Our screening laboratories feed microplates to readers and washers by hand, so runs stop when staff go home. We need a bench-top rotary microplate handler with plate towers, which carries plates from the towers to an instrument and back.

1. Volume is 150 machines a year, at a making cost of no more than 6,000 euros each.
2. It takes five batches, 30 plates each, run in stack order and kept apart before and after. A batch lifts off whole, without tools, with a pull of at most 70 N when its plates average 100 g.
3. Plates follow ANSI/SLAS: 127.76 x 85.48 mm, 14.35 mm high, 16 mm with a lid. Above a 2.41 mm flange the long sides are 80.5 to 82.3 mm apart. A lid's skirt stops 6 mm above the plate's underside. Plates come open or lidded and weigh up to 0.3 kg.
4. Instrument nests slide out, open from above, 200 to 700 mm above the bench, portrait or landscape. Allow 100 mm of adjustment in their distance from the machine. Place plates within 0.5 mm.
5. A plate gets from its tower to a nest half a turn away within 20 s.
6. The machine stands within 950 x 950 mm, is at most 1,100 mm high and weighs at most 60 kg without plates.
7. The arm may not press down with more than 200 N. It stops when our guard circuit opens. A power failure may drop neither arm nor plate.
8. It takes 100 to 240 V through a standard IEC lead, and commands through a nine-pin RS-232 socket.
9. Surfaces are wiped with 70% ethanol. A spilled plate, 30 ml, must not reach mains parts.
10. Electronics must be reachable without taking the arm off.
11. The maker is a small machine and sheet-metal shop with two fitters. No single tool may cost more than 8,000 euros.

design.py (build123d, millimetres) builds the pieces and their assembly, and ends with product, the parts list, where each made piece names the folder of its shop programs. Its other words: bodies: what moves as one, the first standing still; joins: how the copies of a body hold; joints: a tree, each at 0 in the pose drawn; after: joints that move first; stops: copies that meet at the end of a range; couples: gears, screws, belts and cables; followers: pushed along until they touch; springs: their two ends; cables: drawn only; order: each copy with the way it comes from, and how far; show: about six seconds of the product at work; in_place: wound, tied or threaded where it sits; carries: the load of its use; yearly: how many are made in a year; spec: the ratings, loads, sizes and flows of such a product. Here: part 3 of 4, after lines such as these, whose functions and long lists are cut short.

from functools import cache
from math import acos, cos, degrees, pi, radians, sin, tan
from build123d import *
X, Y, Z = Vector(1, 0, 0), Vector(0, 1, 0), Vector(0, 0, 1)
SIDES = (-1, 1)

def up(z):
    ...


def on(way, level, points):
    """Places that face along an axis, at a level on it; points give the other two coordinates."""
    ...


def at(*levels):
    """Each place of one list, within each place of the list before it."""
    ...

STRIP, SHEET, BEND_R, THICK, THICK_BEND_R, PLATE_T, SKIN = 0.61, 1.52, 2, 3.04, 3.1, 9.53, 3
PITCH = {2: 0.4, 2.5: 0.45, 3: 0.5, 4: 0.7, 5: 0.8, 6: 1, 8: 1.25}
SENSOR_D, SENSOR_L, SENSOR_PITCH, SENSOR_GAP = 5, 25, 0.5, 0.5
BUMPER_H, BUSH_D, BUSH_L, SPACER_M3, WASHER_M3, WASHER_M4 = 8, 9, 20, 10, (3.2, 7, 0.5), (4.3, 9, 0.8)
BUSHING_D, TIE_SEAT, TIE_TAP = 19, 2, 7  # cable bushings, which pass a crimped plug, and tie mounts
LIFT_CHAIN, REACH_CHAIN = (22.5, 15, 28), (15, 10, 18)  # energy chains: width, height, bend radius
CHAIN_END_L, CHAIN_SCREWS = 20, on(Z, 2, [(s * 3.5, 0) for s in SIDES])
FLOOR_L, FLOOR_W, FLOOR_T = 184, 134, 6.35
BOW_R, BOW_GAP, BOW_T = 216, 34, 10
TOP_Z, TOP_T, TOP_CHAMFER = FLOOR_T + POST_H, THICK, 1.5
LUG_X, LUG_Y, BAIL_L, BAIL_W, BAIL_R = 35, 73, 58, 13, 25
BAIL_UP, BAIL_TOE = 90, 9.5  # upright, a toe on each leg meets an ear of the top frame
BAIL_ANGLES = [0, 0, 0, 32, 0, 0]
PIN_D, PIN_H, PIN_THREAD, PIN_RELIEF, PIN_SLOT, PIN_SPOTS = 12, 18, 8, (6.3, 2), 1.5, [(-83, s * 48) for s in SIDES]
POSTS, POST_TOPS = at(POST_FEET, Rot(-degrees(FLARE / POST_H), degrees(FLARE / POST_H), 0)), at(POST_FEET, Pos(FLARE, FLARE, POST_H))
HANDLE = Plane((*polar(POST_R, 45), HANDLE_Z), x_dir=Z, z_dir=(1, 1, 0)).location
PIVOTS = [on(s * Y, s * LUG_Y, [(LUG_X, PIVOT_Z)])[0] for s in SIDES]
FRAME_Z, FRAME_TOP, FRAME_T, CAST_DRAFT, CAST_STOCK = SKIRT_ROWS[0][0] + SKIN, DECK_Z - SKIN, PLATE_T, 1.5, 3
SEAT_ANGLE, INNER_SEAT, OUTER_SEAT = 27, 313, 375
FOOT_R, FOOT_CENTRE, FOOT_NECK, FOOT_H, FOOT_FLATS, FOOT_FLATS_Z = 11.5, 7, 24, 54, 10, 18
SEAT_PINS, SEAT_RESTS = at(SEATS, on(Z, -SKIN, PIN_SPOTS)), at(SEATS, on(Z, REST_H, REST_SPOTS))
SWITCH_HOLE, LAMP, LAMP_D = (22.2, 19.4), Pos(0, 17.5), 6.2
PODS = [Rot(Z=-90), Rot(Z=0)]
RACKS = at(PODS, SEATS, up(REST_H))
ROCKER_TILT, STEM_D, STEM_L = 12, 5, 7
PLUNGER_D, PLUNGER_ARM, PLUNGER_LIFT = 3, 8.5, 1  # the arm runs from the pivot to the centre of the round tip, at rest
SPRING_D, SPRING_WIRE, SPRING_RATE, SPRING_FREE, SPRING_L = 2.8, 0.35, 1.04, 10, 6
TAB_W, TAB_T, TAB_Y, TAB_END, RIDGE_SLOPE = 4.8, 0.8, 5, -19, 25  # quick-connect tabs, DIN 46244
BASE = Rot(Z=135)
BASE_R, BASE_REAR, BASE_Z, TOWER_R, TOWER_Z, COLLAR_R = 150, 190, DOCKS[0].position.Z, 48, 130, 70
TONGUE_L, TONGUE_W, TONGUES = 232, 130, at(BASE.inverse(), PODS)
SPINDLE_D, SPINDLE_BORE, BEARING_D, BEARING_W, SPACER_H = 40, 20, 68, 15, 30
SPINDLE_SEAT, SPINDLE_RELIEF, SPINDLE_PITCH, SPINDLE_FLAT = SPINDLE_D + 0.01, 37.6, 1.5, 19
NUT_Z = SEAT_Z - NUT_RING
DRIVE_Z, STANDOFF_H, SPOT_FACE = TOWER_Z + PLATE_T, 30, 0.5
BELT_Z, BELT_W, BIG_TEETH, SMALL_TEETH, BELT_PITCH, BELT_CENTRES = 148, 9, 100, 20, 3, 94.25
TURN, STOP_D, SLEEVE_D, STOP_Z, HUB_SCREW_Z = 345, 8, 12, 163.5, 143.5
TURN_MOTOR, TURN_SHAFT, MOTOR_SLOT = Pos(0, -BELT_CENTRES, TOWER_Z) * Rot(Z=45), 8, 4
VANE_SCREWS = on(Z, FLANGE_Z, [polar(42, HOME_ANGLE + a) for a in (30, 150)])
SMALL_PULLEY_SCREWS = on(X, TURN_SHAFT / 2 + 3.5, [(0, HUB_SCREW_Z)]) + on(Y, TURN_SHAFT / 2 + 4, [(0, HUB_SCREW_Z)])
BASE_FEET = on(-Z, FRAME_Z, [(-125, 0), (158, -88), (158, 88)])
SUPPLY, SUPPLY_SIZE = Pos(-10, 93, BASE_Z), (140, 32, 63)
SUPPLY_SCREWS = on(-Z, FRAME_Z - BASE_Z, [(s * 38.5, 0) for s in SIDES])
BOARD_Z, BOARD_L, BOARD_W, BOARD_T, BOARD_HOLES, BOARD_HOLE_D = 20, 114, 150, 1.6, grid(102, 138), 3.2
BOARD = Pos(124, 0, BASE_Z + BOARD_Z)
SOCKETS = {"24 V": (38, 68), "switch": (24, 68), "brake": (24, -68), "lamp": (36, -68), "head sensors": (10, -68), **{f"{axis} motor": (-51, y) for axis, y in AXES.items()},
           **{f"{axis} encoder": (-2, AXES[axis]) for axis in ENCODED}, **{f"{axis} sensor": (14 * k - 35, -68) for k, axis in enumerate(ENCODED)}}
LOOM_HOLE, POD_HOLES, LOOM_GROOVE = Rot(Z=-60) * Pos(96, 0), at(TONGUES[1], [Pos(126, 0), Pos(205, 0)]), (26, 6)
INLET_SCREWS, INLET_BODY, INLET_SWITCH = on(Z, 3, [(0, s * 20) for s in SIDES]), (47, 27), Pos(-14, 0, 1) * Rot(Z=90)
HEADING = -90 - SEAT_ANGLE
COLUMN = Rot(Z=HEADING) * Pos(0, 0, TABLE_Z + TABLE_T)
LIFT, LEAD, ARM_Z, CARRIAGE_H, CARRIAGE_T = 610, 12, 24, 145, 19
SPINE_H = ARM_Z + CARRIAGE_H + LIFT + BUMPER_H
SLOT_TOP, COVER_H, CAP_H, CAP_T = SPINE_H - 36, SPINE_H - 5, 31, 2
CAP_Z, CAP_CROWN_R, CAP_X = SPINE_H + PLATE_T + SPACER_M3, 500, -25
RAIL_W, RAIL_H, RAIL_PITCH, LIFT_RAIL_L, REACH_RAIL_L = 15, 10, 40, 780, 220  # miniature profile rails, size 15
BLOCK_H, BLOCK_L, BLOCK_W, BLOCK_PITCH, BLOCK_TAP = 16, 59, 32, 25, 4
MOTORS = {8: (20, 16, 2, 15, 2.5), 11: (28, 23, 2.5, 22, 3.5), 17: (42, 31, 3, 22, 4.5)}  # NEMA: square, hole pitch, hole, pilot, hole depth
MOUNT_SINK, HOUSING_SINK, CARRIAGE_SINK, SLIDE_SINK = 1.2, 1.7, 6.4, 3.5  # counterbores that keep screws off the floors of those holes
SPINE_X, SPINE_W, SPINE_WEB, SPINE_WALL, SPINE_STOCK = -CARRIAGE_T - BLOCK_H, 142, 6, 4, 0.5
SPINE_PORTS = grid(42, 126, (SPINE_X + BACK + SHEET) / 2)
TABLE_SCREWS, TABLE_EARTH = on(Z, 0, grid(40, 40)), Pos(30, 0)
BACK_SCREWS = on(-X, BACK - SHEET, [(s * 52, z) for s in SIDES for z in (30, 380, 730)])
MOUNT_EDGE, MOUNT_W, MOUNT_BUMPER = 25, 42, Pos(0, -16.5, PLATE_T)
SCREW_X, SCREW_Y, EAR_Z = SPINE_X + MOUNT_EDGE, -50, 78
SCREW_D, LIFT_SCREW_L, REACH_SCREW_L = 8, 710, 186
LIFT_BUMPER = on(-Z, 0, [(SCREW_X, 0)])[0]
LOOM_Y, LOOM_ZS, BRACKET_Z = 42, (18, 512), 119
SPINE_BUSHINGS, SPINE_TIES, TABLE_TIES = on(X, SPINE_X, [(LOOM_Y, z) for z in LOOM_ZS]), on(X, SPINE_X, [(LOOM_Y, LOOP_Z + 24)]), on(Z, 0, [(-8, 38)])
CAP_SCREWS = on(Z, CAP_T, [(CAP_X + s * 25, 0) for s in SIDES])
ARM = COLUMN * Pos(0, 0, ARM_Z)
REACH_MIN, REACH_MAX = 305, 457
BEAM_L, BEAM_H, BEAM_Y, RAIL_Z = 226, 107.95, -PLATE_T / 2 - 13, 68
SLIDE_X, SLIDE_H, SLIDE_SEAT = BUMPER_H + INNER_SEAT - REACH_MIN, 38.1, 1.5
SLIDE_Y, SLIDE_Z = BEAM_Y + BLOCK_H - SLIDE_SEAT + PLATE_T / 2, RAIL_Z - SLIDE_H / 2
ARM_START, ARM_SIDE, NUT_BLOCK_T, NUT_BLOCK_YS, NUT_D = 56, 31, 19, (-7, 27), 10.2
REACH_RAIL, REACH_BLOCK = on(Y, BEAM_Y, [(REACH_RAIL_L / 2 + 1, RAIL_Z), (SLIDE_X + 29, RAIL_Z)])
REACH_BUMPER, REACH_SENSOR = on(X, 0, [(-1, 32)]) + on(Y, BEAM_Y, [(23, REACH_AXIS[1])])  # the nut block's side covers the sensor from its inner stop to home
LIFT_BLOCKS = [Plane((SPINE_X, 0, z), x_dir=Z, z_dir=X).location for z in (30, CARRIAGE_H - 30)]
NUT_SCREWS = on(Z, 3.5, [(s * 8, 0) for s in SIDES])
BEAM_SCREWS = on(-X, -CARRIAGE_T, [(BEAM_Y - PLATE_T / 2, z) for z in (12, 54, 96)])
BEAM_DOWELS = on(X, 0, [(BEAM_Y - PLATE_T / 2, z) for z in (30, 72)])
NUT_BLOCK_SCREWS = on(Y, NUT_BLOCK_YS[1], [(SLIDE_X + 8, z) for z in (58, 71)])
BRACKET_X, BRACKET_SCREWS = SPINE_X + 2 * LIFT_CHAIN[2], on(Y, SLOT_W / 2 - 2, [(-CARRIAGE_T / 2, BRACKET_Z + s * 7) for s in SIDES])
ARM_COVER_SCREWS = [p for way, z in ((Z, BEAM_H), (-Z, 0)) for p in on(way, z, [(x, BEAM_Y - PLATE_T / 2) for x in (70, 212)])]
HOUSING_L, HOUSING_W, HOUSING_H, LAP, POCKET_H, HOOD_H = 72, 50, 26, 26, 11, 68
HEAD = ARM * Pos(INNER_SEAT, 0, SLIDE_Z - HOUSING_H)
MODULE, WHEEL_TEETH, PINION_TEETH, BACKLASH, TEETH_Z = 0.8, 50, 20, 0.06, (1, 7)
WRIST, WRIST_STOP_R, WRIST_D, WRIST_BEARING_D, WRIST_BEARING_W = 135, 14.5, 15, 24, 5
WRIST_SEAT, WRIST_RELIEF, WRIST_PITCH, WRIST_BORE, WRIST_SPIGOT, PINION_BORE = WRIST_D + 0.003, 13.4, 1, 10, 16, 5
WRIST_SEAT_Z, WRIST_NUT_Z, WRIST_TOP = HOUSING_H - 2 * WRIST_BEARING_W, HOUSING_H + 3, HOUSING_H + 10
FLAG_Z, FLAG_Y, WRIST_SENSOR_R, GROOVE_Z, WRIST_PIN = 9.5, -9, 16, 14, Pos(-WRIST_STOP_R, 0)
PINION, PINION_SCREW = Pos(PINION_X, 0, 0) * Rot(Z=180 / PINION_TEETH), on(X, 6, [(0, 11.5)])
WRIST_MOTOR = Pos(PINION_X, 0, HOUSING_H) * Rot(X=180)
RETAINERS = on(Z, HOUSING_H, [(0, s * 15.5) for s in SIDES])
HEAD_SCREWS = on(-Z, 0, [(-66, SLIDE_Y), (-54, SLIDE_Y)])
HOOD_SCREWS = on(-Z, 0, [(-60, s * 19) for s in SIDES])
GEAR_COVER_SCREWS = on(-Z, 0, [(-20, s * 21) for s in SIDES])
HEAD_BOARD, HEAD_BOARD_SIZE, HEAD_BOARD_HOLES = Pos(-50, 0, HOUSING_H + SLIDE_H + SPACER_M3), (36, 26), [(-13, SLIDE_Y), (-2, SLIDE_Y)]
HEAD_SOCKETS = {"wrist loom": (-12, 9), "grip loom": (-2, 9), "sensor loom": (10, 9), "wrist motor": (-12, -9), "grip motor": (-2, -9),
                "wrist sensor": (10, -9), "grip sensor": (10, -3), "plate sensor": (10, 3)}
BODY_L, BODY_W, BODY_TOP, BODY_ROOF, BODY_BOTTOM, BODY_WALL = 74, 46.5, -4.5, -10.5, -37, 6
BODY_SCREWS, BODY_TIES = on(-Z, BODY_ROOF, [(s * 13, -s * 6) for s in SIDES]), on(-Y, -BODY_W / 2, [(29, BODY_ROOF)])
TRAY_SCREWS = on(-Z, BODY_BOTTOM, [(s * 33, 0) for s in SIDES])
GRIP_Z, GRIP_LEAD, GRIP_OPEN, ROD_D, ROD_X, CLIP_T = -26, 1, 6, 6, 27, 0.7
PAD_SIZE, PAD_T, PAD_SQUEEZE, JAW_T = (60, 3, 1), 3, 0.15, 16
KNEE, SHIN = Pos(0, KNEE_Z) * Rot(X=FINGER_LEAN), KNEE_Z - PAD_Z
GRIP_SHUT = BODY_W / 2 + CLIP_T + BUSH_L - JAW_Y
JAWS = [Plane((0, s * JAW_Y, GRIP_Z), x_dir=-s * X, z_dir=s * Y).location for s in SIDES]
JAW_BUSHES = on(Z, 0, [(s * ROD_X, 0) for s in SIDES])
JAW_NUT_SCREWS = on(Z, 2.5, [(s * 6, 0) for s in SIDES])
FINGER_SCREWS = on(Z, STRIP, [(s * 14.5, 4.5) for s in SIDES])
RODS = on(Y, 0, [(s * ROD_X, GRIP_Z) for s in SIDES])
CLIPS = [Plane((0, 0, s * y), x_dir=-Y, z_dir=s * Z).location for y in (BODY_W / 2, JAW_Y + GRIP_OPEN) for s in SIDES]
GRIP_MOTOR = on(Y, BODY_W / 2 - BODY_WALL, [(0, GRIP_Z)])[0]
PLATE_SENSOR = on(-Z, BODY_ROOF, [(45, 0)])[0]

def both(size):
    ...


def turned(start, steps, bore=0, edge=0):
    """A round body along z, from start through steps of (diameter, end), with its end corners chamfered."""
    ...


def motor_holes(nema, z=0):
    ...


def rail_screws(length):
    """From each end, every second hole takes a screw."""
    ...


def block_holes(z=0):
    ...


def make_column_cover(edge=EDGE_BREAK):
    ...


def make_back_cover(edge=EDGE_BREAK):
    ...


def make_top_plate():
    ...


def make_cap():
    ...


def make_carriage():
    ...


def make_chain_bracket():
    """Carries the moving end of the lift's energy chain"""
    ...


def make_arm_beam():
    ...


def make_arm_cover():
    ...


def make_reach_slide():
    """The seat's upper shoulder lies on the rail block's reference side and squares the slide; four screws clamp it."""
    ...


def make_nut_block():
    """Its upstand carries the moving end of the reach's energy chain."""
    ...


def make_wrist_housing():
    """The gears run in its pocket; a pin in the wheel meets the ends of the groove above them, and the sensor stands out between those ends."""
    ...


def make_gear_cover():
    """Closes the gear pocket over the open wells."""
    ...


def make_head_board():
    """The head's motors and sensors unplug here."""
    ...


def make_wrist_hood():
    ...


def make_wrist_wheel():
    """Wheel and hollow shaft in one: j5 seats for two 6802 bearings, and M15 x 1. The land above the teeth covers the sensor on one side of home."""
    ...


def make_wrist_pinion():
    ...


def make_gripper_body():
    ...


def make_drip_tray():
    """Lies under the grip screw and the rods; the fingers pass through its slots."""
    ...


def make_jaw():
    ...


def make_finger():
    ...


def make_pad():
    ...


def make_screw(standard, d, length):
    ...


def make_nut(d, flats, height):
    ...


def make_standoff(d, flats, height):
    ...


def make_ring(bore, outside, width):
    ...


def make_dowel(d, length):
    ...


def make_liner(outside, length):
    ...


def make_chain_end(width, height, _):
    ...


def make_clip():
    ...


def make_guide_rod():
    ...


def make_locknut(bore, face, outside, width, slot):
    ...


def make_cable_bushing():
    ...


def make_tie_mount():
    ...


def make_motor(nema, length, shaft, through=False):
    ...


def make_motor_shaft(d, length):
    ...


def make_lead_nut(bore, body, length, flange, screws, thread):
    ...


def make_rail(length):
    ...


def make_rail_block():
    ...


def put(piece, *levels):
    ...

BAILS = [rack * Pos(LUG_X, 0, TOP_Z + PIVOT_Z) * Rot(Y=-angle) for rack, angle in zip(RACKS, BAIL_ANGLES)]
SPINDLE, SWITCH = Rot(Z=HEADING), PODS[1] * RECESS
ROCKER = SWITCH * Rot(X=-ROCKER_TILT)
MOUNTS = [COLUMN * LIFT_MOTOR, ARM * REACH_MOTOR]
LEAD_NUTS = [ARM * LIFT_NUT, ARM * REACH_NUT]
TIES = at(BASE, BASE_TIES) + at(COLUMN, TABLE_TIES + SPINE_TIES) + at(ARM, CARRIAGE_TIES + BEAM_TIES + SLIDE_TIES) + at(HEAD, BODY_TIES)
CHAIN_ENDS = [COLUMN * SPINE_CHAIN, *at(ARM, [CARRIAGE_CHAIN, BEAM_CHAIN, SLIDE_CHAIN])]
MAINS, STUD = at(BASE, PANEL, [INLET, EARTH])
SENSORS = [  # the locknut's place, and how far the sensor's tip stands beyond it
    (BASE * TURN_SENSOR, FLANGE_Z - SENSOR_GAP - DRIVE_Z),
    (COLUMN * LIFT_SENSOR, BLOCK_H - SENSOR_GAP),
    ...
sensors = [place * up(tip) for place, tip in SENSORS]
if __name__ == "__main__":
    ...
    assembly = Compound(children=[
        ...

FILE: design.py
        *put(make_lead_nut(SCREW_D, NUT_D, 11.5, 22, NUT_SCREWS, 3), LEAD_NUTS),  # Lead nut
        *put(make_screw("ISO4762", 3, 10), LEAD_NUTS, NUT_SCREWS),  # Lead nut screw
        *put(turned(-6, [(3, 0), (8, BUMPER_H)]), at(MOUNTS, MOUNT_BUMPER) + [COLUMN * up(SPINE_H) * LIFT_BUMPER, ARM * REACH_BUMPER]),  # Bumper
        COLUMN * up(SPINE_H) * make_top_plate(),  # Top plate-1
        *put(make_screw("ISO4762", 5, 16), COLUMN, on(Z, SPINE_H + PLATE_T - 5.5, SPINE_PORTS)),  # Top plate screw
        *put(make_ring(ROD_D + 0.03, BUSH_D + 0.03, BUSH_L), at(HEAD, JAWS, JAW_BUSHES) + [COLUMN * Pos(SCREW_X, SCREW_Y, SPINE_H + PLATE_T)], up(-BUSH_L)),  # Bush
        COLUMN * make_column_cover(),  # Column cover-1
        COLUMN * make_back_cover(),  # Back cover-1
        *put(make_screw("ISO7380", 3, 8), COLUMN, BACK_SCREWS),  # Back cover screw
        COLUMN * up(CAP_Z) * make_cap(),  # Cap-1
        *put(make_standoff(3, 5.5, SPACER_M3), COLUMN, up(CAP_Z - CAP_T - SPACER_M3), CAP_SCREWS),  # Cap standoff
        *put(make_screw("ISO7380", 3, 6), COLUMN, up(CAP_Z), CAP_SCREWS),  # Cap screw
        ARM * make_carriage(),  # Carriage-1
        *put(make_screw("ISO4762", 3, 16), ARM, LIFT_BLOCKS, block_holes(CARRIAGE_T - CARRIAGE_SINK)),  # Carriage screw
        ARM * make_chain_bracket(),  # Chain bracket-1
        *put(make_screw("ISO7380", 3, 8), ARM, BRACKET_SCREWS, up(THICK)),  # Bracket screw
        *put(make_chain_end(*LIFT_CHAIN), CHAIN_ENDS[:2]),  # Lift chain end
        *put(make_chain_end(*REACH_CHAIN), CHAIN_ENDS[2:]),  # Reach chain end
        *put(make_screw("ISO7380", 3, 6), CHAIN_ENDS, CHAIN_SCREWS),  # Chain screw
        *put(make_dowel(4, 16), ARM, BEAM_DOWELS, up(-10)),  # Beam dowel
        ARM * make_arm_beam(),  # Arm beam-1
        *put(make_screw("ISO4762", 4, 25), ARM, BEAM_SCREWS, up(-4.5)),  # Beam screw
        ARM * make_arm_cover(),  # Arm cover-1
        *put(make_screw("ISO7380", 3, 8), ARM, ARM_COVER_SCREWS, up(SHEET)),  # Arm cover screw
        ARM * REACH_RAIL * make_rail(REACH_RAIL_L),  # Reach rail-1
        *put(make_screw("ISO4762", 3, 12), ARM, REACH_RAIL, rail_screws(REACH_RAIL_L)),  # Reach rail screw
        ARM * REACH_BLOCK * make_rail_block(),  # Reach block-1
        ARM * make_reach_slide(),  # Reach slide-1
        *put(make_screw("ISO4762", 3, 8), ARM, REACH_BLOCK, block_holes(PLATE_T - SLIDE_SEAT - SLIDE_SINK)),  # Slide screw
        ARM * make_nut_block(),  # Nut block-1
        *put(make_screw("ISO4762", 4, 20), ARM, NUT_BLOCK_SCREWS, up(-8)),  # Nut block screw
        HEAD * make_wrist_housing(),  # Wrist housing-1
        *put(make_screw("ISO4762", 4, 25), HEAD, HEAD_SCREWS, up(-9)),  # Housing screw
        HEAD * make_gear_cover(),  # Gear cover-1
        *put(make_screw("ISO7380", 3, 6), HEAD, GEAR_COVER_SCREWS, up(SHEET)),  # Gear cover screw
        *put(make_standoff(3, 5.5, SPACER_M3), HEAD, HEAD_BOARD, on(Z, -SPACER_M3, HEAD_BOARD_HOLES)),  # Head standoff
        HEAD * HEAD_BOARD * make_head_board(),  # Head board-1
        *put(make_screw("ISO7380", 3, 6), HEAD, HEAD_BOARD, on(Z, BOARD_T, HEAD_BOARD_HOLES)),  # Head board screw
        HEAD * up(HOUSING_H) * make_wrist_hood(),  # Wrist hood-1
        *put(make_screw("TAPPING", 2.9, 19), HEAD, HOOD_SCREWS, up(-16)),  # Hood screw
        HEAD * WRIST_MOTOR * make_motor(11, 32, PINION_BORE),  # Wrist motor-1
        HEAD * PINION * up(HOUSING_H) * Rot(X=180) * make_motor_shaft(PINION_BORE, 20),  # Wrist motor shaft-1
        *put(make_screw("ISO4762", 2.5, 16), HEAD, WRIST_MOTOR, motor_holes(11, HOUSING_H - POCKET_H - HOUSING_SINK)),  # Wrist motor screw
        HEAD * PINION * make_wrist_pinion(),  # Wrist pinion-1
        *put(make_screw("ISO4026", 3, 4), HEAD, PINION, PINION_SCREW),  # Pinion screw
        HEAD * make_wrist_wheel(),  # Wrist wheel-1
        HEAD * WRIST_PIN * up(BODY_TOP - 4) * make_dowel(3, 22),  # Wrist stop pin-1
        *put(make_liner(WRIST_BORE, 10), HEAD, [up(WRIST_TOP), up(BODY_ROOF + 1) * Rot(X=180)]),  # Wrist liner
        *put(make_ring(18.5, WRIST_BEARING_D, WRIST_BEARING_W), HEAD, [up(WRIST_SEAT_Z), up(HOUSING_H - WRIST_BEARING_W)]),  # Wrist bearing outer
        *put(make_ring(WRIST_D, 18, WRIST_BEARING_W), HEAD, [up(WRIST_SEAT_Z), up(HOUSING_H - WRIST_BEARING_W)]),  # Wrist bearing inner
        HEAD * up(HOUSING_H) * make_ring(WRIST_D + 0.1, 18, WRIST_NUT_Z - HOUSING_H),  # Wrist nut ring-1
        HEAD * up(WRIST_NUT_Z) * Rot(X=180) * make_locknut(WRIST_D, 21, 25, 5, 4),  # Wrist nut-1
        *put(make_ring(*WASHER_M4), HEAD, RETAINERS),  # Retaining washer
        *put(make_screw("ISO7380", 4, 6), HEAD, RETAINERS, up(WASHER_M4[2])),  # Retaining screw
        HEAD * make_gripper_body(),  # Gripper body-1
        *put(make_screw("ISO7380", 4, 12), HEAD, BODY_SCREWS),  # Gripper screw
        HEAD * make_drip_tray(),  # Drip tray-1
        *put(make_screw("ISO7380", 3, 6), HEAD, TRAY_SCREWS, up(SHEET)),  # Tray screw
        HEAD * GRIP_MOTOR * make_motor(8, 38, 4, through=True),  # Grip motor-1
        HEAD * Pos(0, 0, GRIP_Z) * Rot(X=90) * turned(-52, [(4, 52)]),  # Grip lead screw-1
        *put(make_screw("ISO4762", 2, 8), HEAD, GRIP_MOTOR, motor_holes(8, BODY_WALL)),  # Grip motor screw
        *put(make_guide_rod(), HEAD, RODS),  # Guide rod
        *put(make_clip(), HEAD, RODS, CLIPS),  # Rod clip
        *put(make_jaw(), HEAD, JAWS),  # Jaw
        HEAD * JAWS[0] * make_lead_nut(4, 7, 10, 16, JAW_NUT_SCREWS, 2),  # Right-hand jaw nut-1
        HEAD * JAWS[1] * make_lead_nut(4, 7, 10, 16, JAW_NUT_SCREWS, 2),  # Left-hand jaw nut-1
        *put(make_screw("ISO4762", 2, 8), HEAD, JAWS, JAW_NUT_SCREWS),  # Jaw nut screw
        *put(make_finger(), HEAD, JAWS),  # Finger
        *put(make_ring(*WASHER_M3), HEAD, JAWS, FINGER_SCREWS),  # Finger washer
        *put(make_screw("ISO7045", 3, 8), HEAD, JAWS, FINGER_SCREWS, up(WASHER_M3[2])),  # Finger screw
        *put(make_pad(), HEAD, JAWS, KNEE, Pos(0, -SHIN, -PAD_T)),  # Pad
        *put(turned(-SENSOR_L, [(SENSOR_D, 0)]), sensors[:5]),  # Home sensor
        sensors[5] * turned(-SENSOR_L, [(SENSOR_D, 0)]),  # Plate sensor-1
        *put(make_nut(SENSOR_D, 8, 2.5), [place for place, _ in SENSORS]),  # Sensor nut
        *put(make_cable_bushing(), at(BASE, [LOOM_HOLE, *POD_HOLES], up(BASE_Z)) + at(COLUMN, SPINE_BUSHINGS)),  # Cable bushing
        *put(make_tie_mount(), TIES),  # Tie mount
        *put(make_screw("ISO7380", 3, 6), TIES, up(TIE_SEAT)),  # Tie mount screw
    ])


def copies(name, count=1, batch=0):
    return [f"{name}-{batch * count + k + 1}" for k in range(count)]


def named(text):
    """'Post 2, Bail, Bush-5' stands for Post-1, Post-2, Bail-1 and Bush-5."""
    out = []
    for item in text.split(", "):
        name, _, count = item.rpartition(" ")
        out += copies(name, int(count)) if count.isdigit() else [item] if item[-1].isdigit() else copies(item)
    return out


def spot(frame, *point):
    return [round(v, 3) for v in (frame * Pos(*point)).position]


def toward(frame, way=Z):
    return [round(v, 6) for v in (frame * Pos(way)).position - frame.position]


def step(what, frame=Pos(), way=Z, travel=40):
    what = [what] if what[0] == "@" else named(what) if isinstance(what, str) else what
    return {"put": what, "from": toward(frame, way), "travel": travel}


def steer(what, frame, *ways):
    return {"put": [what] if what[0] == "@" else named(what), "path": [toward(frame, way) for way in ways]}


def group(name, first, *steps):
    return {"group": name, "steps": [{"put": named(first)}, *steps]}


def joint(name, kind, base, moves, frame, way, span, **more):
    return {"name": name, "type": kind, "on": base, "moves": moves, "at": spot(frame), "axis": toward(frame, way), "range": list(span), **more}


def rack_steps(k):
    steps = [step(copies("Post", 2, k) + copies("Guide", 2, k)), step(copies("Floor screw", 8, k), way=-Z)]
    for i, post in enumerate(POSTS):
        steps += [step(copies("Handle", 1, 2 * k + i), RACKS[k] * post * HANDLE), step(copies("Handle screw", 2, 2 * k + i), RACKS[k] * post * HANDLE, -Z)]
    steps += [step(copies("Top frame", 1, k)), step(copies("Top frame screw", 6, k)), step(copies("Bail", 1, k)), step(copies("Wave washer", 2, k))]
    for i, pivot in enumerate(PIVOTS):
        steps += [step(copies("Bail screw", 1, 2 * k + i), RACKS[k] * pivot), step(copies("Bail nut", 1, 2 * k + i), RACKS[k] * pivot, -Z)]
    return [group(f"rack {k + 1}", f"Rack floor-{k + 1}", *steps), step(f"@rack {k + 1}", travel=600)]


def foot_steps(batch):
    return [step(copies("Foot nut", 3, batch), way=-Z), step(copies("Foot", 3, batch), way=-Z)]


def pod_steps(k):
    controls = [step("Switch body, Switch blade, Switch contact, Switch rocker, Switch spring, Switch plunger", SWITCH), step("Power lamp", SWITCH)] if k else []
    return [group(f"pod {k + 1}", f"Pod frame-{k + 1}", step(copies("Foot leg", 3, k) + copies("Dock leg", 2, k), way=-Z), step(copies("Leg screw", 10, k)),
                  step("Main skirt" if k else "Skirt", way=-Z, travel=120), step(copies("Skirt screw", 3, k), way=-Z), *foot_steps(k), *controls,
                  step(copies("Deck", 1, k)), step(copies("Deck screw", 6, k)), step(copies("Locating pin", 6, k) + copies("Levelling screw", 9, k))),
            step(f"@pod {k + 1}", travel=200), step(copies("Pod screw", 2, k), way=-Z)]


def jaw_steps(k):
    """The jaw slides onto the rods, and its nut is wound along the screw after it."""
    nut, jaw = ("Right-hand jaw nut", "Left-hand jaw nut")[k], HEAD * JAWS[k]
    return [group(f"jaw {k + 1}", f"Jaw-{k + 1}", step(copies("Bush", 2, k), jaw)), step(f"@jaw {k + 1}", jaw), step(nut, jaw), step(copies("Jaw nut screw", 2, k), jaw)]


def finger_steps(k):
    jaw = HEAD * JAWS[k]
    return [group(f"finger {k + 1}", f"Finger-{k + 1}", step(copies("Pad", 1, k), jaw, -Z)),
            step(f"@finger {k + 1}", jaw), step(copies("Finger washer", 2, k), jaw), step(copies("Finger screw", 2, k), jaw)]


def chain_steps(k):
    return [step(copies(("Lift chain end", "Reach chain end")[k // 2], 1, k % 2), CHAIN_ENDS[k], travel=18), step(copies("Chain screw", 2, k), CHAIN_ENDS[k], travel=20)]


def ties(*numbers):
    return [f"{name}-{k}" for k in numbers for name in ("Tie mount", "Tie mount screw")]


def tie_steps(frame, way, *numbers):
    return [step(copy, frame, way) for copy in ties(*numbers)]


def sensor_steps(k, way=Z):
    return [step(name, SENSORS[k][0], way) for name in ("Plate sensor" if k == 5 else f"Home sensor-{k + 1}", f"Sensor nut-{k + 1}")]


BLUE, GREY, IVORY, BLACK, ANODISED, BARE = "#0a55b8", "#64666a", "#cfd0c2 paint", "black paint", "black anodised", "aluminium"
MADE = {
    "aluminium A356": {"Base": BARE},
    "aluminium 6063-T6": {"Post": IVORY, "Guide": IVORY, "Spine": ANODISED},
    "aluminium 6061-T6": {"Rack floor": IVORY, "Drive plate": BARE, "Turntable": f"{GREY} paint", "Top plate": ANODISED, "Motor mount": ANODISED, "Carriage": ANODISED, "Arm beam": ANODISED,
                          "Reach slide": ANODISED, "Nut block": ANODISED, "Wrist housing": ANODISED, "Gripper body": ANODISED, "Jaw": ANODISED, "Pod frame": BARE, "Foot leg": BARE, "Dock leg": BARE},
    "aluminium 5052-H32": {"Top frame": IVORY, "Bail": IVORY, "Rear panel": BARE, "Column cover": f"{BLUE} paint", "Back cover": f"{BLUE} paint", "Arm cover": BLACK,
                           "Home vane": BARE, "Chain bracket": ANODISED, "Gear cover": ANODISED, "Drip tray": ANODISED},
    "stainless spring steel 301": {"Finger": "stainless steel"},
    "steel C45": {"Spindle": "blackened steel", "Inner spacer": "blackened steel", "Outer spacer": "blackened steel"},
    "stainless steel 303": {"Foot": "stainless steel", "Locating pin": "stainless steel", "Wrist wheel": "stainless steel"},
    "brass C360": {"Wrist pinion": "brass"},
    "ABS V0": {"Deck": f"{GREY} plastic", "Skirt": f"{BLUE} plastic", "Main skirt": f"{BLUE} plastic", "Base cover": f"{GREY} plastic", "Service cover": f"{GREY} plastic", "Cap": f"{BLUE} plastic"},
    "ABS": {"Wrist hood": "black plastic"},
    "PA6": {"Handle": "#26272b plastic"},
    "rubber CR": {"Pad": "black rubber"},
    "FR4": {"Controller board": "green plastic", "Head board": "green plastic"},
}

STANDARD = {
    "ISO4762 M2x8": "Grip motor screw, Jaw nut screw", "ISO4762 M2.5x16": "Wrist motor screw", "ISO4762 M3x8": "Slide screw", "ISO4762 M3x10": "Lead nut screw",
    "ISO4762 M3x12": "Lift rail screw, Reach rail screw, Motor screw", "ISO4762 M3x14": "Turn motor screw", "ISO4762 M3x16": "Supply screw, Carriage screw", "ISO4762 M4x14": "Lift mount screw",
    "ISO4762 M4x16": "Reach mount screw", "ISO4762 M4x20": "Nut block screw", "ISO4762 M4x25": "Beam screw, Housing screw", "ISO4762 M5x16": "Top plate screw",
    "ISO4762 M5x20": "Drive plate screw", "ISO4762 M6x16": "Turntable screw", "ISO4762 M8x30": "Pod screw",
    "ISO7380 M3x6": "Board screw, Cap screw, Tie mount screw, Vane screw, Chain screw, Gear cover screw, Head board screw, Tray screw",
    "ISO7380 M3x8": "Back cover screw, Arm cover screw, Service cover screw, Bracket screw", "ISO7380 M3x10": "Inlet screw", "ISO7380 M4x6": "Retaining screw",
    "ISO7380 M4x10": "Base cover screw, Earth screw", "ISO7380 M4x12": "Panel screw, Top frame screw, Gripper screw", "ISO7380 M4x16": "Earth stud", "ISO7380 M5x12": "Skirt screw",
    "ISO10642 M3x10": "Deck screw", "ISO10642 M4x16": "Floor screw", "ISO10642 M5x25": "Spine screw", "ISO10642 M6x20": "Leg screw", "ISO7045 M3x8": "Finger screw",
    "ISO4026 M3x4": "Pinion screw", "ISO4026 M4x4": "Small pulley screw", "ISO4026 M4x10": "Large pulley screw", "TAPPING 4.2x32": "Handle screw", "TAPPING 2.9x19": "Hood screw",
    "ISO4032 M3": "Inlet nut", "ISO4032 M4": "Earth nut", "ISO4032 M8": "Foot nut", "ISO10511 M4": "Bail nut", "ISO4035 M5x0.5": "Sensor nut",
    "ISO7089 M3": "Turn motor washer, Finger washer", "ISO7089 M4": "Retaining washer", "DIN6799 5": "Rod clip", "ISO2338 4x16": "Beam dowel", "ISO2338 6x20": "Pod dowel",
    "BEARING 6802": "Wrist bearing inner, Wrist bearing outer",
}


def threads(places, d, start, end, male=False, pitch=None):
    return [{"male": male, "d": d, "pitch": pitch or PITCH[d], "from": spot(p, 0, 0, start), "to": spot(p, 0, 0, end)} for p in at(places)]


def unit(name, finish, grams, tapped=(), material="steel"):
    return {"bought": name, "finish": finish, "material": material, "grams": grams, **({"threads": tapped} if tapped else {})}


def motor(body, shaft, nema, name, grams, screw=()):
    tapped = threads(motor_holes(nema), MOTORS[nema][2], 0, -MOTORS[nema][4])
    return {body: unit(name, BLACK, grams[0], tapped), shaft: unit(name, "stainless steel", grams[1], screw)}


def standoff(d, height):
    return unit(f"hexagon standoff M{d} x {height}, male-female", "zinc steel", d * height / 14, threads(Pos(), d, 0, -2 * d, True) + threads(Pos(), d, height, height - 2.5 * d))


SENSOR_THREAD = threads(Pos(), SENSOR_D, 0, -SENSOR_L, True, SENSOR_PITCH)
MAIN_BEARING = "angular contact ball bearing 7008, 40 x 68 x 15, sealed, paired back to back with light preload"
POWER_ENTRY = "mains inlet IEC C14 with two-pole rocker switch and fuse T2A, 250 V"
POWER_SWITCH = f"sealed rocker switch, snap-in, IP65, 24 V 10 A, operating force 5 N; spring {SPRING_RATE} N/mm, free length {SPRING_FREE}"
UNITS = {
    **motor("Turn motor", "Turn motor shaft", 17, "stepper motor NEMA 17 with encoder and 10:1 planetary gearhead, backlash 6 arcmin, 1.1 N m at 0.8 A, 24 V 5 W", (520, 19)),
    **motor("Lift motor", "Lift lead screw", 17, "stepper motor NEMA 17 with encoder, power-off brake and Tr8x12 lead screw, 0.26 N m at 2 A, 24 V 14 W", (450, 280), threads(Pos(), 8, 2, LIFT_SCREW_L - 22, True, 2)),
    **motor("Reach motor", "Reach lead screw", 17, "flat stepper motor NEMA 17 with encoder and Tr8x12 lead screw, 0.12 N m at 1 A, 24 V 6 W", (150, 80), threads(Pos(), 8, 2, REACH_SCREW_L, True, 2)),
    **motor("Wrist motor", "Wrist motor shaft", 11, "stepper motor NEMA 11, 0.06 N m at 0.67 A, 24 V 4 W", (105, 6)),
    **motor("Grip motor", "Grip lead screw", 8, "stepper motor NEMA 8 with right- and left-hand Tr4x1 lead screw, 0.036 N m at 0.6 A, 24 V 3 W", (75, 9), threads([Pos(), Rot(X=180)], 4, 24, 52, True, GRIP_LEAD)),
    "Main bearing inner": unit(MAIN_BEARING, "steel", 80, material="bearing steel 100Cr6"),
    "Main bearing outer": unit(MAIN_BEARING, "steel", 110, material="bearing steel 100Cr6"),
    "Lift rail": unit("miniature profile rail guide, size 15, 780 long, two blocks", "steel", 810),
    "Lift block": unit("miniature profile rail guide, size 15, 780 long, two blocks", "steel", 92, threads(block_holes(), 3, 0, -BLOCK_TAP)),
    "Reach rail": unit("miniature profile rail guide, size 15, 220 long", "steel", 230),
    "Reach block": unit("miniature profile rail guide, size 15, 220 long", "steel", 92, threads(block_holes(), 3, 0, -BLOCK_TAP)),
    "Lift chain end": unit("energy chain 22.5 x 15, R28, 22 links of 20 between two end brackets", "black plastic", 3, material="PA6"),
    "Reach chain end": unit("energy chain 15 x 10, R18, 11 links of 13 between two end brackets", "black plastic", 1.5, material="PA6"),
    "Lead nut": unit("flanged lead nut Tr8x12, six starts", "brass", 13, threads(Pos(), 8, 3.5, -11.5, pitch=2), "bronze"),
    "Right-hand jaw nut": unit("flanged lead nut Tr4x1, right-hand", "brass", 6, threads(Pos(), 4, 2.5, -10, pitch=GRIP_LEAD), "bronze"),
    "Left-hand jaw nut": unit("flanged lead nut Tr4x1, left-hand", "brass", 6, threads(Pos(), 4, 2.5, -10, pitch=GRIP_LEAD), "bronze"),
    "Bush": unit("sintered bronze bush 6 x 9 x 20", "bronze", 5, material="bronze"),
    "Guide rod": unit("hardened and ground stainless shaft 6 g6 x 106, with ring grooves to order", "stainless steel", 21),
    "Spindle nut": unit("bearing locknut KM8, M40 x 1.5", "steel", 85, threads(Pos(), SPINDLE_D, 0, -9, pitch=SPINDLE_PITCH)),
    "Wrist nut": unit("bearing locknut KM2, M15 x 1", "steel", 10, threads(Pos(), WRIST_D, 0, -5, pitch=WRIST_PITCH)),
    "Spindle nut ring": unit("ground spacer ring 40 x 50 x 5", "steel", 28),
    "Wrist nut ring": unit("ground spacer ring 15 x 18 x 3", "steel", 2),
    "Spindle liner": unit("flanged nylon cable liner 18 x 20 x 12", "white plastic", 1, material="PA6"),
    "Wrist liner": unit("flanged nylon cable liner 8 x 10 x 10", "white plastic", 0.5, material="PA6"),
    "Levelling screw": unit("stainless flat-point set screw M8 x 12 with nylon locking patch", "stainless steel", 4, threads(Pos(), 8, 0, -12, True), "stainless steel 304"),
    "Bail screw": unit("shoulder screw, shoulder 6 x 4, M4 x 10", "stainless steel", 3, threads(Pos(), 4, 0, -10, True), "stainless steel 304"),
    "Wave washer": unit("wave spring washer 6.3 x 10 x 0.15, 1.6 high, 25 N at 0.9", "stainless steel", 0.1, material="stainless spring steel 301"),
    "Striker pin": unit("hardened dowel pin ISO 8734, 8 m6 x 60", "steel", 24, material="bearing steel 100Cr6"),
    "Stop sleeve": unit("urethane bumper sleeve 8 x 12 x 28", "black rubber", 2, material="rubber PU"),
    "Seam strip": unit("EPDM joining strip, H section for 3 mm panels, 215 long", "black rubber", 4, material="rubber EPDM"),
    "Hole trim": unit("EPDM beaded edge trim for 3 mm panels, 126 long", "black rubber", 3, material="rubber EPDM"),
    "Stop pin": unit("hardened dowel pin ISO 8734, 8 m6 x 40", "steel", 16, material="bearing steel 100Cr6"),
    "Wrist stop pin": unit("hardened dowel pin ISO 8734, 3 m6 x 22", "steel", 1, material="bearing steel 100Cr6"),
    "Large pulley": unit("timing pulley HTD 3M, 100 teeth, bore 40, stepped hub and tapped holes to order", BARE, 220, threads(on(X, 29, [(0, HUB_SCREW_Z)]), 4, 0, -9) + threads(VANE_SCREWS, 3, 0, -7), BARE),
    "Small pulley": unit("timing pulley HTD 3M, 20 teeth, bore 8", BARE, 11, threads(SMALL_PULLEY_SCREWS, 4, 0, -4), BARE),
    "Belt": unit("timing belt HTD 384-3M-9", "black rubber", 9, material="rubber"),
    "Bumper": unit("urethane stud bumper 8 x 8, M3", "black rubber", 1, threads(Pos(), 3, 0, -6, True), "rubber PU"),
    "Cover standoff": standoff(4, STANDOFF_H), "Board standoff": standoff(3, BOARD_Z), "Cap standoff": standoff(3, SPACER_M3), "Head standoff": standoff(3, SPACER_M3),
    "Cable bushing": unit("snap-in cable bushing for a 19 hole, panels to 6.3", "black plastic", 1, material="PA6"),
    "Tie mount": unit("screw-on saddle with a cable tie", "black plastic", 1, material="PA6"),  # the tie is not drawn
    "Home sensor": unit("inductive proximity sensor M5 x 0.5, 1 mm on all metals, NPN, 24 V 0.2 W", "stainless steel", 3, SENSOR_THREAD),
    "Plate sensor": unit("diffuse optical sensor M5 x 0.5, NPN, 24 V 0.3 W", "stainless steel", 3, SENSOR_THREAD),
    "Power supply": unit("potted power supply 100-240 V to 24 V 100 W, IP67, with moulded leads", BARE, 580, threads(SUPPLY_SCREWS, 3, FRAME_Z - BASE_Z, FRAME_Z - BASE_Z - 5), BARE),
    "Mains inlet": unit(POWER_ENTRY, "black plastic", 35, material="PA6 V0"),
    "Mains rocker": unit(POWER_ENTRY, "black plastic", 2, material="PA6 V0"),
    "Inlet boot": unit("insulating terminal boot 47 x 27", "black rubber", 14, material="silicone"),
    "Switch body": unit(POWER_SWITCH, "black plastic", 6.5, material="PA6 V0"),
    "Switch blade": unit(POWER_SWITCH, "silver", 0.5, material="brass C260"),
    "Switch contact": unit(POWER_SWITCH, "silver", 0.4, material="brass C260"),
    "Switch rocker": unit(POWER_SWITCH, "black plastic", 2, material="PA6 V0"),
    "Switch spring": unit(POWER_SWITCH, "steel", 0.1, material="spring steel"),
    "Switch plunger": unit(POWER_SWITCH, "silver", 0.4, material="brass C360"),
    "Power lamp": unit("green LED panel lamp, snap-in, 2 V 0.03 W", "#58e018 plastic", 2, material="PC"),
    "Microplate": {**unit("96-well SBS microplate", "clear", 65, material="PS"), "prop": True},
}
PIECES = {name: {"folder": name.lower().replace(" ", "_"), "material": material, "finish": finish} for material, pieces in MADE.items() for name, finish in pieces.items()}
PIECES |= {name: {"bought": size} for size, names in STANDARD.items() for name in names.split(", ")} | UNITS
PIECES["Foot"]["threads"] = threads(Pos(), 8, FOOT_NECK + 2, FOOT_H, True)
PIECES["Locating pin"]["threads"] = threads(Pos(), PIN_THREAD, -PIN_RELIEF[1], -FRAME_T, True)
PIECES["Pod frame"]["threads"] = threads(SEAT_PINS, PIN_THREAD, 0, -FRAME_T)
PIECES["Foot leg"]["threads"] = threads(Pos(), 8, 0, -24)
PIECES["Finger"]["flexible"] = True
PIECES["Gripper body"]["threads"] = threads(PLATE_SENSOR, SENSOR_D, 0, BODY_ROOF - BODY_TOP, pitch=SENSOR_PITCH)
PIECES["Base"]["threads"] = threads(BASE_FEET, 8, 0, FRAME_Z - BASE_Z)

RACK_PARTS = {"Rack floor": 1, "Post": 2, "Guide": 2, "Floor screw": 8, "Top frame": 1, "Top frame screw": 6, "Handle": 2, "Handle screw": 4, "Wave washer": 2, "Bail screw": 2, "Bail nut": 2}
JAW_PARTS = {"Jaw": 1, "Bush": 2, "Jaw nut screw": 2, "Finger": 1, "Finger washer": 2, "Finger screw": 2, "Pad": 1}
TURN_RANGE = [BASE.orientation.Z - 180 - HEADING + s * TURN / 2 for s in SIDES]
REACH_RANGE, GRIP_RANGE = (REACH_MIN - INNER_SEAT, REACH_MAX - INNER_SEAT), (GRIP_SHUT, GRIP_OPEN)
BELT_RATIO, GEAR_RATIO = BIG_TEETH / SMALL_TEETH, WHEEL_TEETH / PINION_TEETH
PLATE_OUT, RAISED = 10, {"lift motor": LIFT * 360 / LEAD}
EMPTY = {**RAISED, "plate": PLATE_OUT}


def via(body, frame, *stations):
    return [[body, spot(frame, *point), toward(frame, way)] for *point, way in stations]


def cable(d, colour, route):
    return {"d": d, "finish": f"{colour} plastic", "through": route}


def plug(name, pin=0):
    return via("frame", BASE * BOARD * Pos(*SOCKETS[name]), (pin, 0, 6, Z), (pin, 0, 20, Z))


def head_plug(name):
    return via("slide", HEAD * HEAD_BOARD * Pos(*HEAD_SOCKETS[name]), (0, 0, BOARD_T, Z), (0, 0, 9, Z))


def back(route):
    return [[body, point, [-v for v in way]] for body, point, way in route[::-1]]


def to_nose(y, *end):
    """Down through the floor, under the main pod's tongue, up into the pod and past its front leg."""
    down, rise = [(TONGUES[1].inverse() * hole).position.X for hole in POD_HOLES]
    return via("frame", PODS[1], (100, y, 56, X), (down, y, 44, -Z), ((down + rise) / 2, y, FRAME_Z - 4, X), (rise, y, 44, Z), (250, y, 70, X), (440, y - 32, 92, X), (482, -16, 94 + y, Y)) + via("frame", SWITCH, (*end, X))


def supply_lead(k):
    return via("frame", BASE * SUPPLY, (SUPPLY_SIZE[0] / 2, 0, 10 + 8 * k, -X))


def chain(k, fixed, moving, size):
    """In at an energy chain's fixed end, and out at its moving end."""
    return via(fixed, CHAIN_ENDS[k], (CHAIN_END_L / 2, 0, size[1] / 2, X)) + via(moving, CHAIN_ENDS[k + 1], (CHAIN_END_L / 2, 0, size[1] / 2, -X))


# The loom: under the base, up the spindle and the spine, and through two energy chains to the head board. The chains' links are drawn as one round strand
LIFT_LOOP, REACH_LOOP = chain(0, "column", "arm", LIFT_CHAIN), chain(2, "arm", "slide", REACH_CHAIN)
TO_COLUMN = (via("frame", TIES[0], (0, 0, 9, -X)) + via("frame", BASE * LOOM_HOLE, (0, 0, 52, -Z), (0, 0, 40, -Z), (-20, 0, FRAME_Z + 2, -X), (-66, 0, FRAME_Z + 3, -X))
             + via("frame", BASE, (0, 0, NUT_Z - 13, Z)) + via("column", COLUMN, (0, 0, -4, Z)))
TO_SPINE = TO_COLUMN + via("column", TIES[2], (0, 0, 9, -X)) + via("column", COLUMN * SPINE_BUSHINGS[0], (0, 0, 3, -Z), (0, 0, -10, -Z), (0, 30, -28, Y))
TO_LOOP = TO_SPINE + via("column", COLUMN * SPINE_BUSHINGS[1], (0, -30, -28, Y), (0, 0, -10, Z), (0, 0, 1, Z)) + via("column", TIES[3], (0, 0, 8, -Y))
TO_CARRIAGE = TO_LOOP + LIFT_LOOP + via("arm", CHAIN_ENDS[1], (-CHAIN_END_L / 2, 0, LIFT_CHAIN[1] / 2, -X)) + via("arm", ARM, (18, LOOM_Y / 2, CARRIAGE_H - 1, -Y)) + via("arm", TIES[4], (0, 0, 8, -Y))
TO_REACH = TO_CARRIAGE + via("arm", ARM, (4, 0, 80, -Z), (14, -11, 44, X)) + via("arm", TIES[5], (0, 0, 7, X)) + via("arm", ARM, (190, -10, 47, X))
TO_HEAD = (TO_CARRIAGE + via("arm", CHAIN_ENDS[2], (-60, 0, REACH_CHAIN[1] / 2, X)) + REACH_LOOP + via("slide", CHAIN_ENDS[3], (-10, 0, 5, -X), (-10, 13, 5, X), (10, 13, 5, X))
           + via("slide", TIES[6], (0, 0, 7, X), (70, 0, 4, X)) + via("slide", TIES[7], (0, 0, 7, X)) + via("slide", HEAD, (-HOUSING_L, SLIDE_Y + 2, 70, X), (-60, 9, 69, X), (-48, 18, 76, Z), (-50, 14, 86, -Y)))
TO_GRIPPER = (via("slide", HEAD, (-10, -16, 86, X), (16, 0, 78, Y), (0, 16, 70, -X), (0, 0, 45, -Z))  # a slack turn under the hood takes the wrist's twist
              + via("gripper", HEAD, (0, 0, BODY_ROOF + 2, -Z), (0, -8, BODY_ROOF - 3, -Y), (0, -BODY_W / 2, BODY_ROOF - 3, -Y)) + via("gripper", TIES[8], (0, 0, 7, X)))
INTO_BODY = via("gripper", HEAD, (29, -36, BODY_ROOF - 2, -X), (15, -BODY_W / 2, BODY_ROOF - 4, Y))
ROUND_TOWER = via("frame", BASE, (20, 62, 58, -X), (-68, 0, 56, -Y))
CABLES = [  # mains goes no further than the supply; its cores share a sheath, and the earth wires end in ring lugs on toothed washers; neither is drawn
    *[cable(2, colour, via("frame", MAINS, (11, 7 * s, -27, -Z), (11, 2 * s, -42, -Z)) + supply_lead(5 + s)) for s, colour in zip(SIDES, ("brown", "blue"))],
    cable(2, "green", via("frame", MAINS, (15, 0, -26, -Z), (13, 0, -42, -Z)) + via("frame", STUD, (0, 0, -44, Z), (0, 0, -16, Z))),
    cable(2, "green", via("frame", STUD, (0, 0, -16, -Z), (0, 0, -48, -Z)) + supply_lead(5)),
    cable(2, "green", via("frame", STUD, (0, 0, -16, -Z)) + via("frame", BASE, (90, -84, 100, -Y)) + TO_COLUMN + via("column", COLUMN * TABLE_EARTH, (-14, 0, 8, X), (-3, 0, 1.5, X))),
    *[cable(2, colour, plug("24 V", 2.5 * s) + supply_lead(1 + s)) for s, colour in zip(SIDES, ("black", "red"))],
    *[cable(2, "red", plug("switch", 2.5 * s) + ROUND_TOWER + to_nose(4 * s, 0, TAB_Y * s, TAB_END + 1)) for s in SIDES],
    cable(4, "black", plug("lamp") + via("frame", BASE, (60, -50, 92, -X), (20, -58, 56, -X), (-58, -60, 56, -X)) + to_nose(0, 0, LAMP.position.Y, -14)),  # two cores in a sheath
    *[cable(3, "black", plug(f"turn {name}") + via("frame", BASE * TURN_MOTOR, (21, 0, z, -X))) for name, z in (("motor", -60), ("encoder", -72))],
    *[cable(3, "black", plug(name) + TO_COLUMN + via("column", MOUNTS[0], (10, 21, z, -Y))) for name, z in (("lift motor", -66), ("brake", -71), ("lift encoder", -76))],
    *[cable(3, "black", plug(f"reach {name}") + TO_REACH + via("arm", MOUNTS[1], (-16, -21, z, Y))) for name, z in (("motor", -15), ("encoder", -24))],
    *[cable(3, "black", plug(name) + TO_HEAD + back(head_plug(f"{end} loom"))) for name, end in (("wrist motor", "wrist"), ("grip motor", "grip"), ("head sensors", "sensor"))],
    cable(3, "black", head_plug("wrist motor") + via("slide", HEAD, (-54, -14, 87, X), (-32, -14, 87, X), (-26, -9, 78, -Z)) + via("slide", HEAD * WRIST_MOTOR, (2, 9, -32, Z))),
    cable(2, "black", head_plug("grip motor") + TO_GRIPPER + INTO_BODY + via("gripper", HEAD, (10, -16, GRIP_Z, -X))),
    *[cable(2.9, "black", route + via(body, place, (0, 0, tip - SENSOR_L, Z))) for (place, tip), (body, route) in zip(SENSORS, [
        ("frame", plug("turn sensor") + via("frame", BASE, (70, 10, 105, Y))),
        ("column", plug("lift sensor") + TO_SPINE + via("column", COLUMN, (SPINE_X - 24, 24, SPINE_H - 40, Z))),
        ("arm", plug("reach sensor") + TO_CARRIAGE + via("arm", ARM, (16, -22, BEAM_H + 8, -Y), (23, -42, 90, -Z), (23, -42, 36, -Z))),
        ("slide", head_plug("wrist sensor") + via("slide", HEAD, (-10, -9, 80, X))),
        ("gripper", head_plug("grip sensor") + TO_GRIPPER + INTO_BODY),
        ("gripper", head_plug("plate sensor") + TO_GRIPPER + via("gripper", HEAD, (57, -22, BODY_ROOF, Y), (58, 0, -3, Z), (51, 0, 4, -X)))])],
    cable(LIFT_CHAIN[1], "black", LIFT_LOOP), cable(REACH_CHAIN[1], "black", REACH_LOOP),
]


def act(name, moved, grip, place, hold, by, curve, source="worked"):
    return {"act": name, "joint": moved, "from": curve[0][0], "to": curve[-1][0], "grip": grip, "at": place, "hold": hold, "by": by, "curve": curve, "source": source}


BAIL_GRIP, RACK_GRIP = spot(BAILS[1], BAIL_L - TOP_T / 2, 0, 3), spot(RACKS[1] * POSTS[0] * HANDLE, 0, 0, BOW_GAP + BOW_T / 2)
BAIL_FRICTION = [[washer, "Bail-2"] for washer in copies("Wave washer", 2, 1)]

product = {
    "name": "Rotary microplate handler with six plate towers",
    "yearly": 150,
    "pieces": PIECES,
    "bodies": {
        "frame": ["Base-1"],
        "turn drive": named("Turn motor shaft, Small pulley, Small pulley screw 2"),
        "column": named("Spindle, Spindle nut, Spindle nut ring, Spindle liner 2, Main bearing inner 2, Inner spacer, Large pulley, Large pulley screw, Striker pin, Home vane, Vane screw 2, "
                        "Turntable, Turntable screw 4, Earth screw, Spine, Spine screw 4, Lift chain end-1, Chain screw 2, "
                        "Lift rail, Lift rail screw 10, Motor mount-1, Lift mount screw 2, Motor screw 4, Lift motor, Bumper-1, Bumper-3, Top plate, Top plate screw 4, Bush-5, "
                        "Column cover, Back cover, Back cover screw 6, Cap, Cap standoff 2, Cap screw 2, Home sensor-2, Sensor nut-2, Cable bushing-4, Cable bushing-5") + ties(3, 4),
        "lift drive": named("Lift lead screw"),
        "arm": named("Carriage, Carriage screw 8, Lift block 2, Lead nut-1, Lead nut screw 2, Bumper-2, Bumper-4, Arm beam, Beam dowel 2, Beam screw 3, Arm cover, Arm cover screw 4, Reach rail, "
                     "Chain bracket, Bracket screw 2, Lift chain end-2, Reach chain end-1, Reach rail screw 4, Motor mount-2, Reach mount screw 2, Reach motor, Home sensor-3, Sensor nut-3")
        + copies("Motor screw", 4, 1) + copies("Chain screw", 6)[2:] + ties(5, 6),
        "reach drive": named("Reach lead screw"),
        "slide": named("Reach slide, Reach block, Slide screw 4, Nut block, Nut block screw 2, Lead nut-2, Wrist housing, Housing screw 2, Wrist hood, Hood screw 2, Wrist motor, "
                       "Wrist motor screw 4, Wrist bearing outer 2, Retaining washer 2, Retaining screw 2, Home sensor-4, Sensor nut-4, Gear cover, Gear cover screw 2, "
                       "Head standoff 2, Head board, Head board screw 2, Reach chain end-2") + copies("Lead nut screw", 2, 1) + copies("Chain screw", 2, 3) + ties(7, 8),
        "wrist drive": named("Wrist motor shaft, Wrist pinion, Pinion screw"),
        "gripper": named("Wrist wheel, Wrist stop pin, Wrist liner 2, Wrist bearing inner 2, Wrist nut ring, Wrist nut, Gripper body, Gripper screw 2, Grip motor, Grip motor screw 4, "
                         "Guide rod 2, Rod clip 8, Drip tray, Tray screw 2, Home sensor-5, Sensor nut-5, Plate sensor, Sensor nut-6") + ties(9),
        "grip drive": named("Grip lead screw"),
        **{f"jaw {k + 1}": [c for part in JAW_PARTS.items() for c in copies(*part, k)] + named(f"{hand}-hand jaw nut") for k, hand in enumerate(("Right", "Left"))},
        **{f"rack {k + 1}": [c for part in RACK_PARTS.items() for c in copies(*part, k)] for k in range(6)},
        **{f"bail {k + 1}": copies("Bail", 1, k) for k in range(6)},
        "rocker": named("Switch rocker, Switch spring"),
        "plunger": named("Switch plunger"),
        "mains rocker": named("Mains rocker"),
        "plate": named("Microplate"),
    },
    "joins": [
        *[[piece, "Base-1", "press"] for piece in named("Pod dowel 4, Main bearing outer 2")],
        *[[dowel, "Carriage-1", "press"] for dowel in copies("Beam dowel", 2)],
        *[[seal, cover, "glue"] for seal, cover in zip(named("Seam strip 2, Hole trim 2"), named("Base cover, Base cover, Base cover, Service cover"))],
        *[[ring, "Spindle-1", "press"] for ring in named("Main bearing inner 2, Striker pin, Spindle liner 2")],
        *[[ring, "Wrist wheel-1", "press"] for ring in named("Wrist bearing inner 2, Wrist stop pin, Wrist liner 2")],
        *[[bush, seat, "press"] for bush, seat in zip(copies("Bush", 5), named("Jaw-1, Jaw-1, Jaw-2, Jaw-2, Top plate"))],
        *[[pad, finger, "glue"] for pad, finger in zip(copies("Pad", 2), copies("Finger", 2))],
        *[[bushing, wall, "snap"] for bushing, wall in zip(copies("Cable bushing", 5), named("Base, Base, Base, Spine, Spine"))],
        ["Stop pin-1", "Drive plate-1", "press"], ["Stop sleeve-1", "Stop pin-1", "press"], ["Inlet boot-1", "Mains inlet-1", "press"],
        ["Switch body-1", "Main skirt-1", "snap"], ["Power lamp-1", "Main skirt-1", "snap"],
    ],
    "joints": [
        joint("turn motor", "hinge", "frame", "turn drive", BASE * TURN_MOTOR, Z, [a * BELT_RATIO for a in TURN_RANGE], after=RAISED),
        joint("turn", "hinge", "frame", "column", up(TOWER_Z), Z, TURN_RANGE, after=RAISED),
        joint("lift motor", "hinge", "column", "lift drive", MOUNTS[0], -Z, (0, LIFT * 360 / LEAD), holds_by=named("Lift motor, Lift lead screw")),  # by its brake
        joint("lift", "slide", "column", "arm", ARM * LIFT_BLOCKS[0], X, (0, LIFT)),
        joint("reach motor", "hinge", "arm", "reach drive", MOUNTS[1], Z, [v * 360 / LEAD for v in REACH_RANGE], after=RAISED),
        joint("reach", "slide", "arm", "slide", ARM * REACH_BLOCK, X, REACH_RANGE, after=RAISED),
        joint("wrist motor", "hinge", "slide", "wrist drive", HEAD * WRIST_MOTOR, -Z, both(2 * WRIST * GEAR_RATIO), after=RAISED),
        joint("wrist", "hinge", "slide", "gripper", HEAD * up(WRIST_SEAT_Z), Z, both(2 * WRIST), after=RAISED),
        joint("grip motor", "hinge", "gripper", "grip drive", HEAD * GRIP_MOTOR, Z, [v * 360 / GRIP_LEAD for v in GRIP_RANGE], after=EMPTY),
        *[joint(f"jaw {k + 1}", "slide", "gripper", f"jaw {k + 1}", HEAD * jaw, Z, GRIP_RANGE, after=EMPTY) for k, jaw in enumerate(JAWS)],
        joint("plate", "slide", "gripper", "plate", RACKS[0] * up(FLOOR_T), -Z, (0, PLATE_OUT), comes_out=True, holds_by=named("Pad, Microplate"), after=RAISED),
        *[joint(f"rack {k + 1}", "slide", "frame", f"rack {k + 1}", rack, Z, (0, PIN_H), lifts_off=True, comes_out=True, **({} if k else {"after": RAISED})) for k, rack in enumerate(RACKS)],
        *[joint(f"bail {k + 1}", "hinge", f"rack {k + 1}", f"bail {k + 1}", BAILS[k], -Y, (-a, BAIL_UP - a), holds_by=[f"Wave washer-{2 * k + 1}", f"Bail-{k + 1}"]) for k, a in enumerate(BAIL_ANGLES)],
        joint("power", "hinge", "frame", "rocker", SWITCH, X, (0, 2 * ROCKER_TILT), holds_by=named("Switch plunger, Switch blade")),
        joint("plunger", "slide", "rocker", "plunger", ROCKER * up(-STEM_L), Z, (0, PLUNGER_LIFT)),
        joint("mains", "hinge", "frame", "mains rocker", MAINS * INLET_SWITCH, X, (0, 2 * ROCKER_TILT), holds_by=named("Mains inlet, Mains rocker")),
    ],
    "couples": [
        {"follows": "turn", "drive": "turn motor", "ratio": 1 / BELT_RATIO, "between": named("Large pulley, Small pulley"), "belt": "Belt-1"},
        {"follows": "lift", "drive": "lift motor", "ratio": LEAD / 360, "starts": 6, "between": named("Lead nut-1, Lift lead screw")},
        {"follows": "reach", "drive": "reach motor", "ratio": LEAD / 360, "starts": 6, "between": named("Lead nut-2, Reach lead screw")},
        {"follows": "wrist", "drive": "wrist motor", "ratio": -1 / GEAR_RATIO, "between": named("Wrist wheel, Wrist pinion")},
        {"follows": "jaw 1", "drive": "grip motor", "ratio": GRIP_LEAD / 360, "between": named("Right-hand jaw nut, Grip lead screw")},
        {"follows": "jaw 2", "drive": "grip motor", "ratio": GRIP_LEAD / 360, "left": True, "between": named("Left-hand jaw nut, Grip lead screw")},
    ],
    "stops": [{"joint": name, "at": value, "between": named(pair)} for name, value, pair in [
        *[("turn", a, "Striker pin, Stop sleeve") for a in TURN_RANGE],
        ("lift", 0, "Carriage, Bumper-1"), ("lift", LIFT, "Carriage, Bumper-3"),
        ("reach", REACH_RANGE[0], "Nut block, Bumper-4"), ("reach", REACH_RANGE[1], "Nut block, Bumper-2"),
        *[("wrist", s * WRIST, "Wrist stop pin, Wrist housing") for s in SIDES],
        ("jaw 1", GRIP_SHUT, "Bush-1, Rod clip-1"), ("jaw 1", GRIP_OPEN, "Bush-1, Rod clip-3"),
        ("jaw 2", GRIP_SHUT, "Bush-4, Rod clip-2"), ("jaw 2", GRIP_OPEN, "Bush-4, Rod clip-4"),
        *[(f"bail {k + 1}", end - a, f"Bail-{k + 1}, Top frame-{k + 1}") for k, a in enumerate(BAIL_ANGLES) for end in (0, BAIL_UP)],
        ("power", 0, "Switch plunger, Switch body"), ("power", 2 * ROCKER_TILT, "Switch plunger, Switch contact"),
    ]],
    "followers": [{"joint": "plunger", "between": named("Switch plunger, Switch blade"), "toward": -1}],
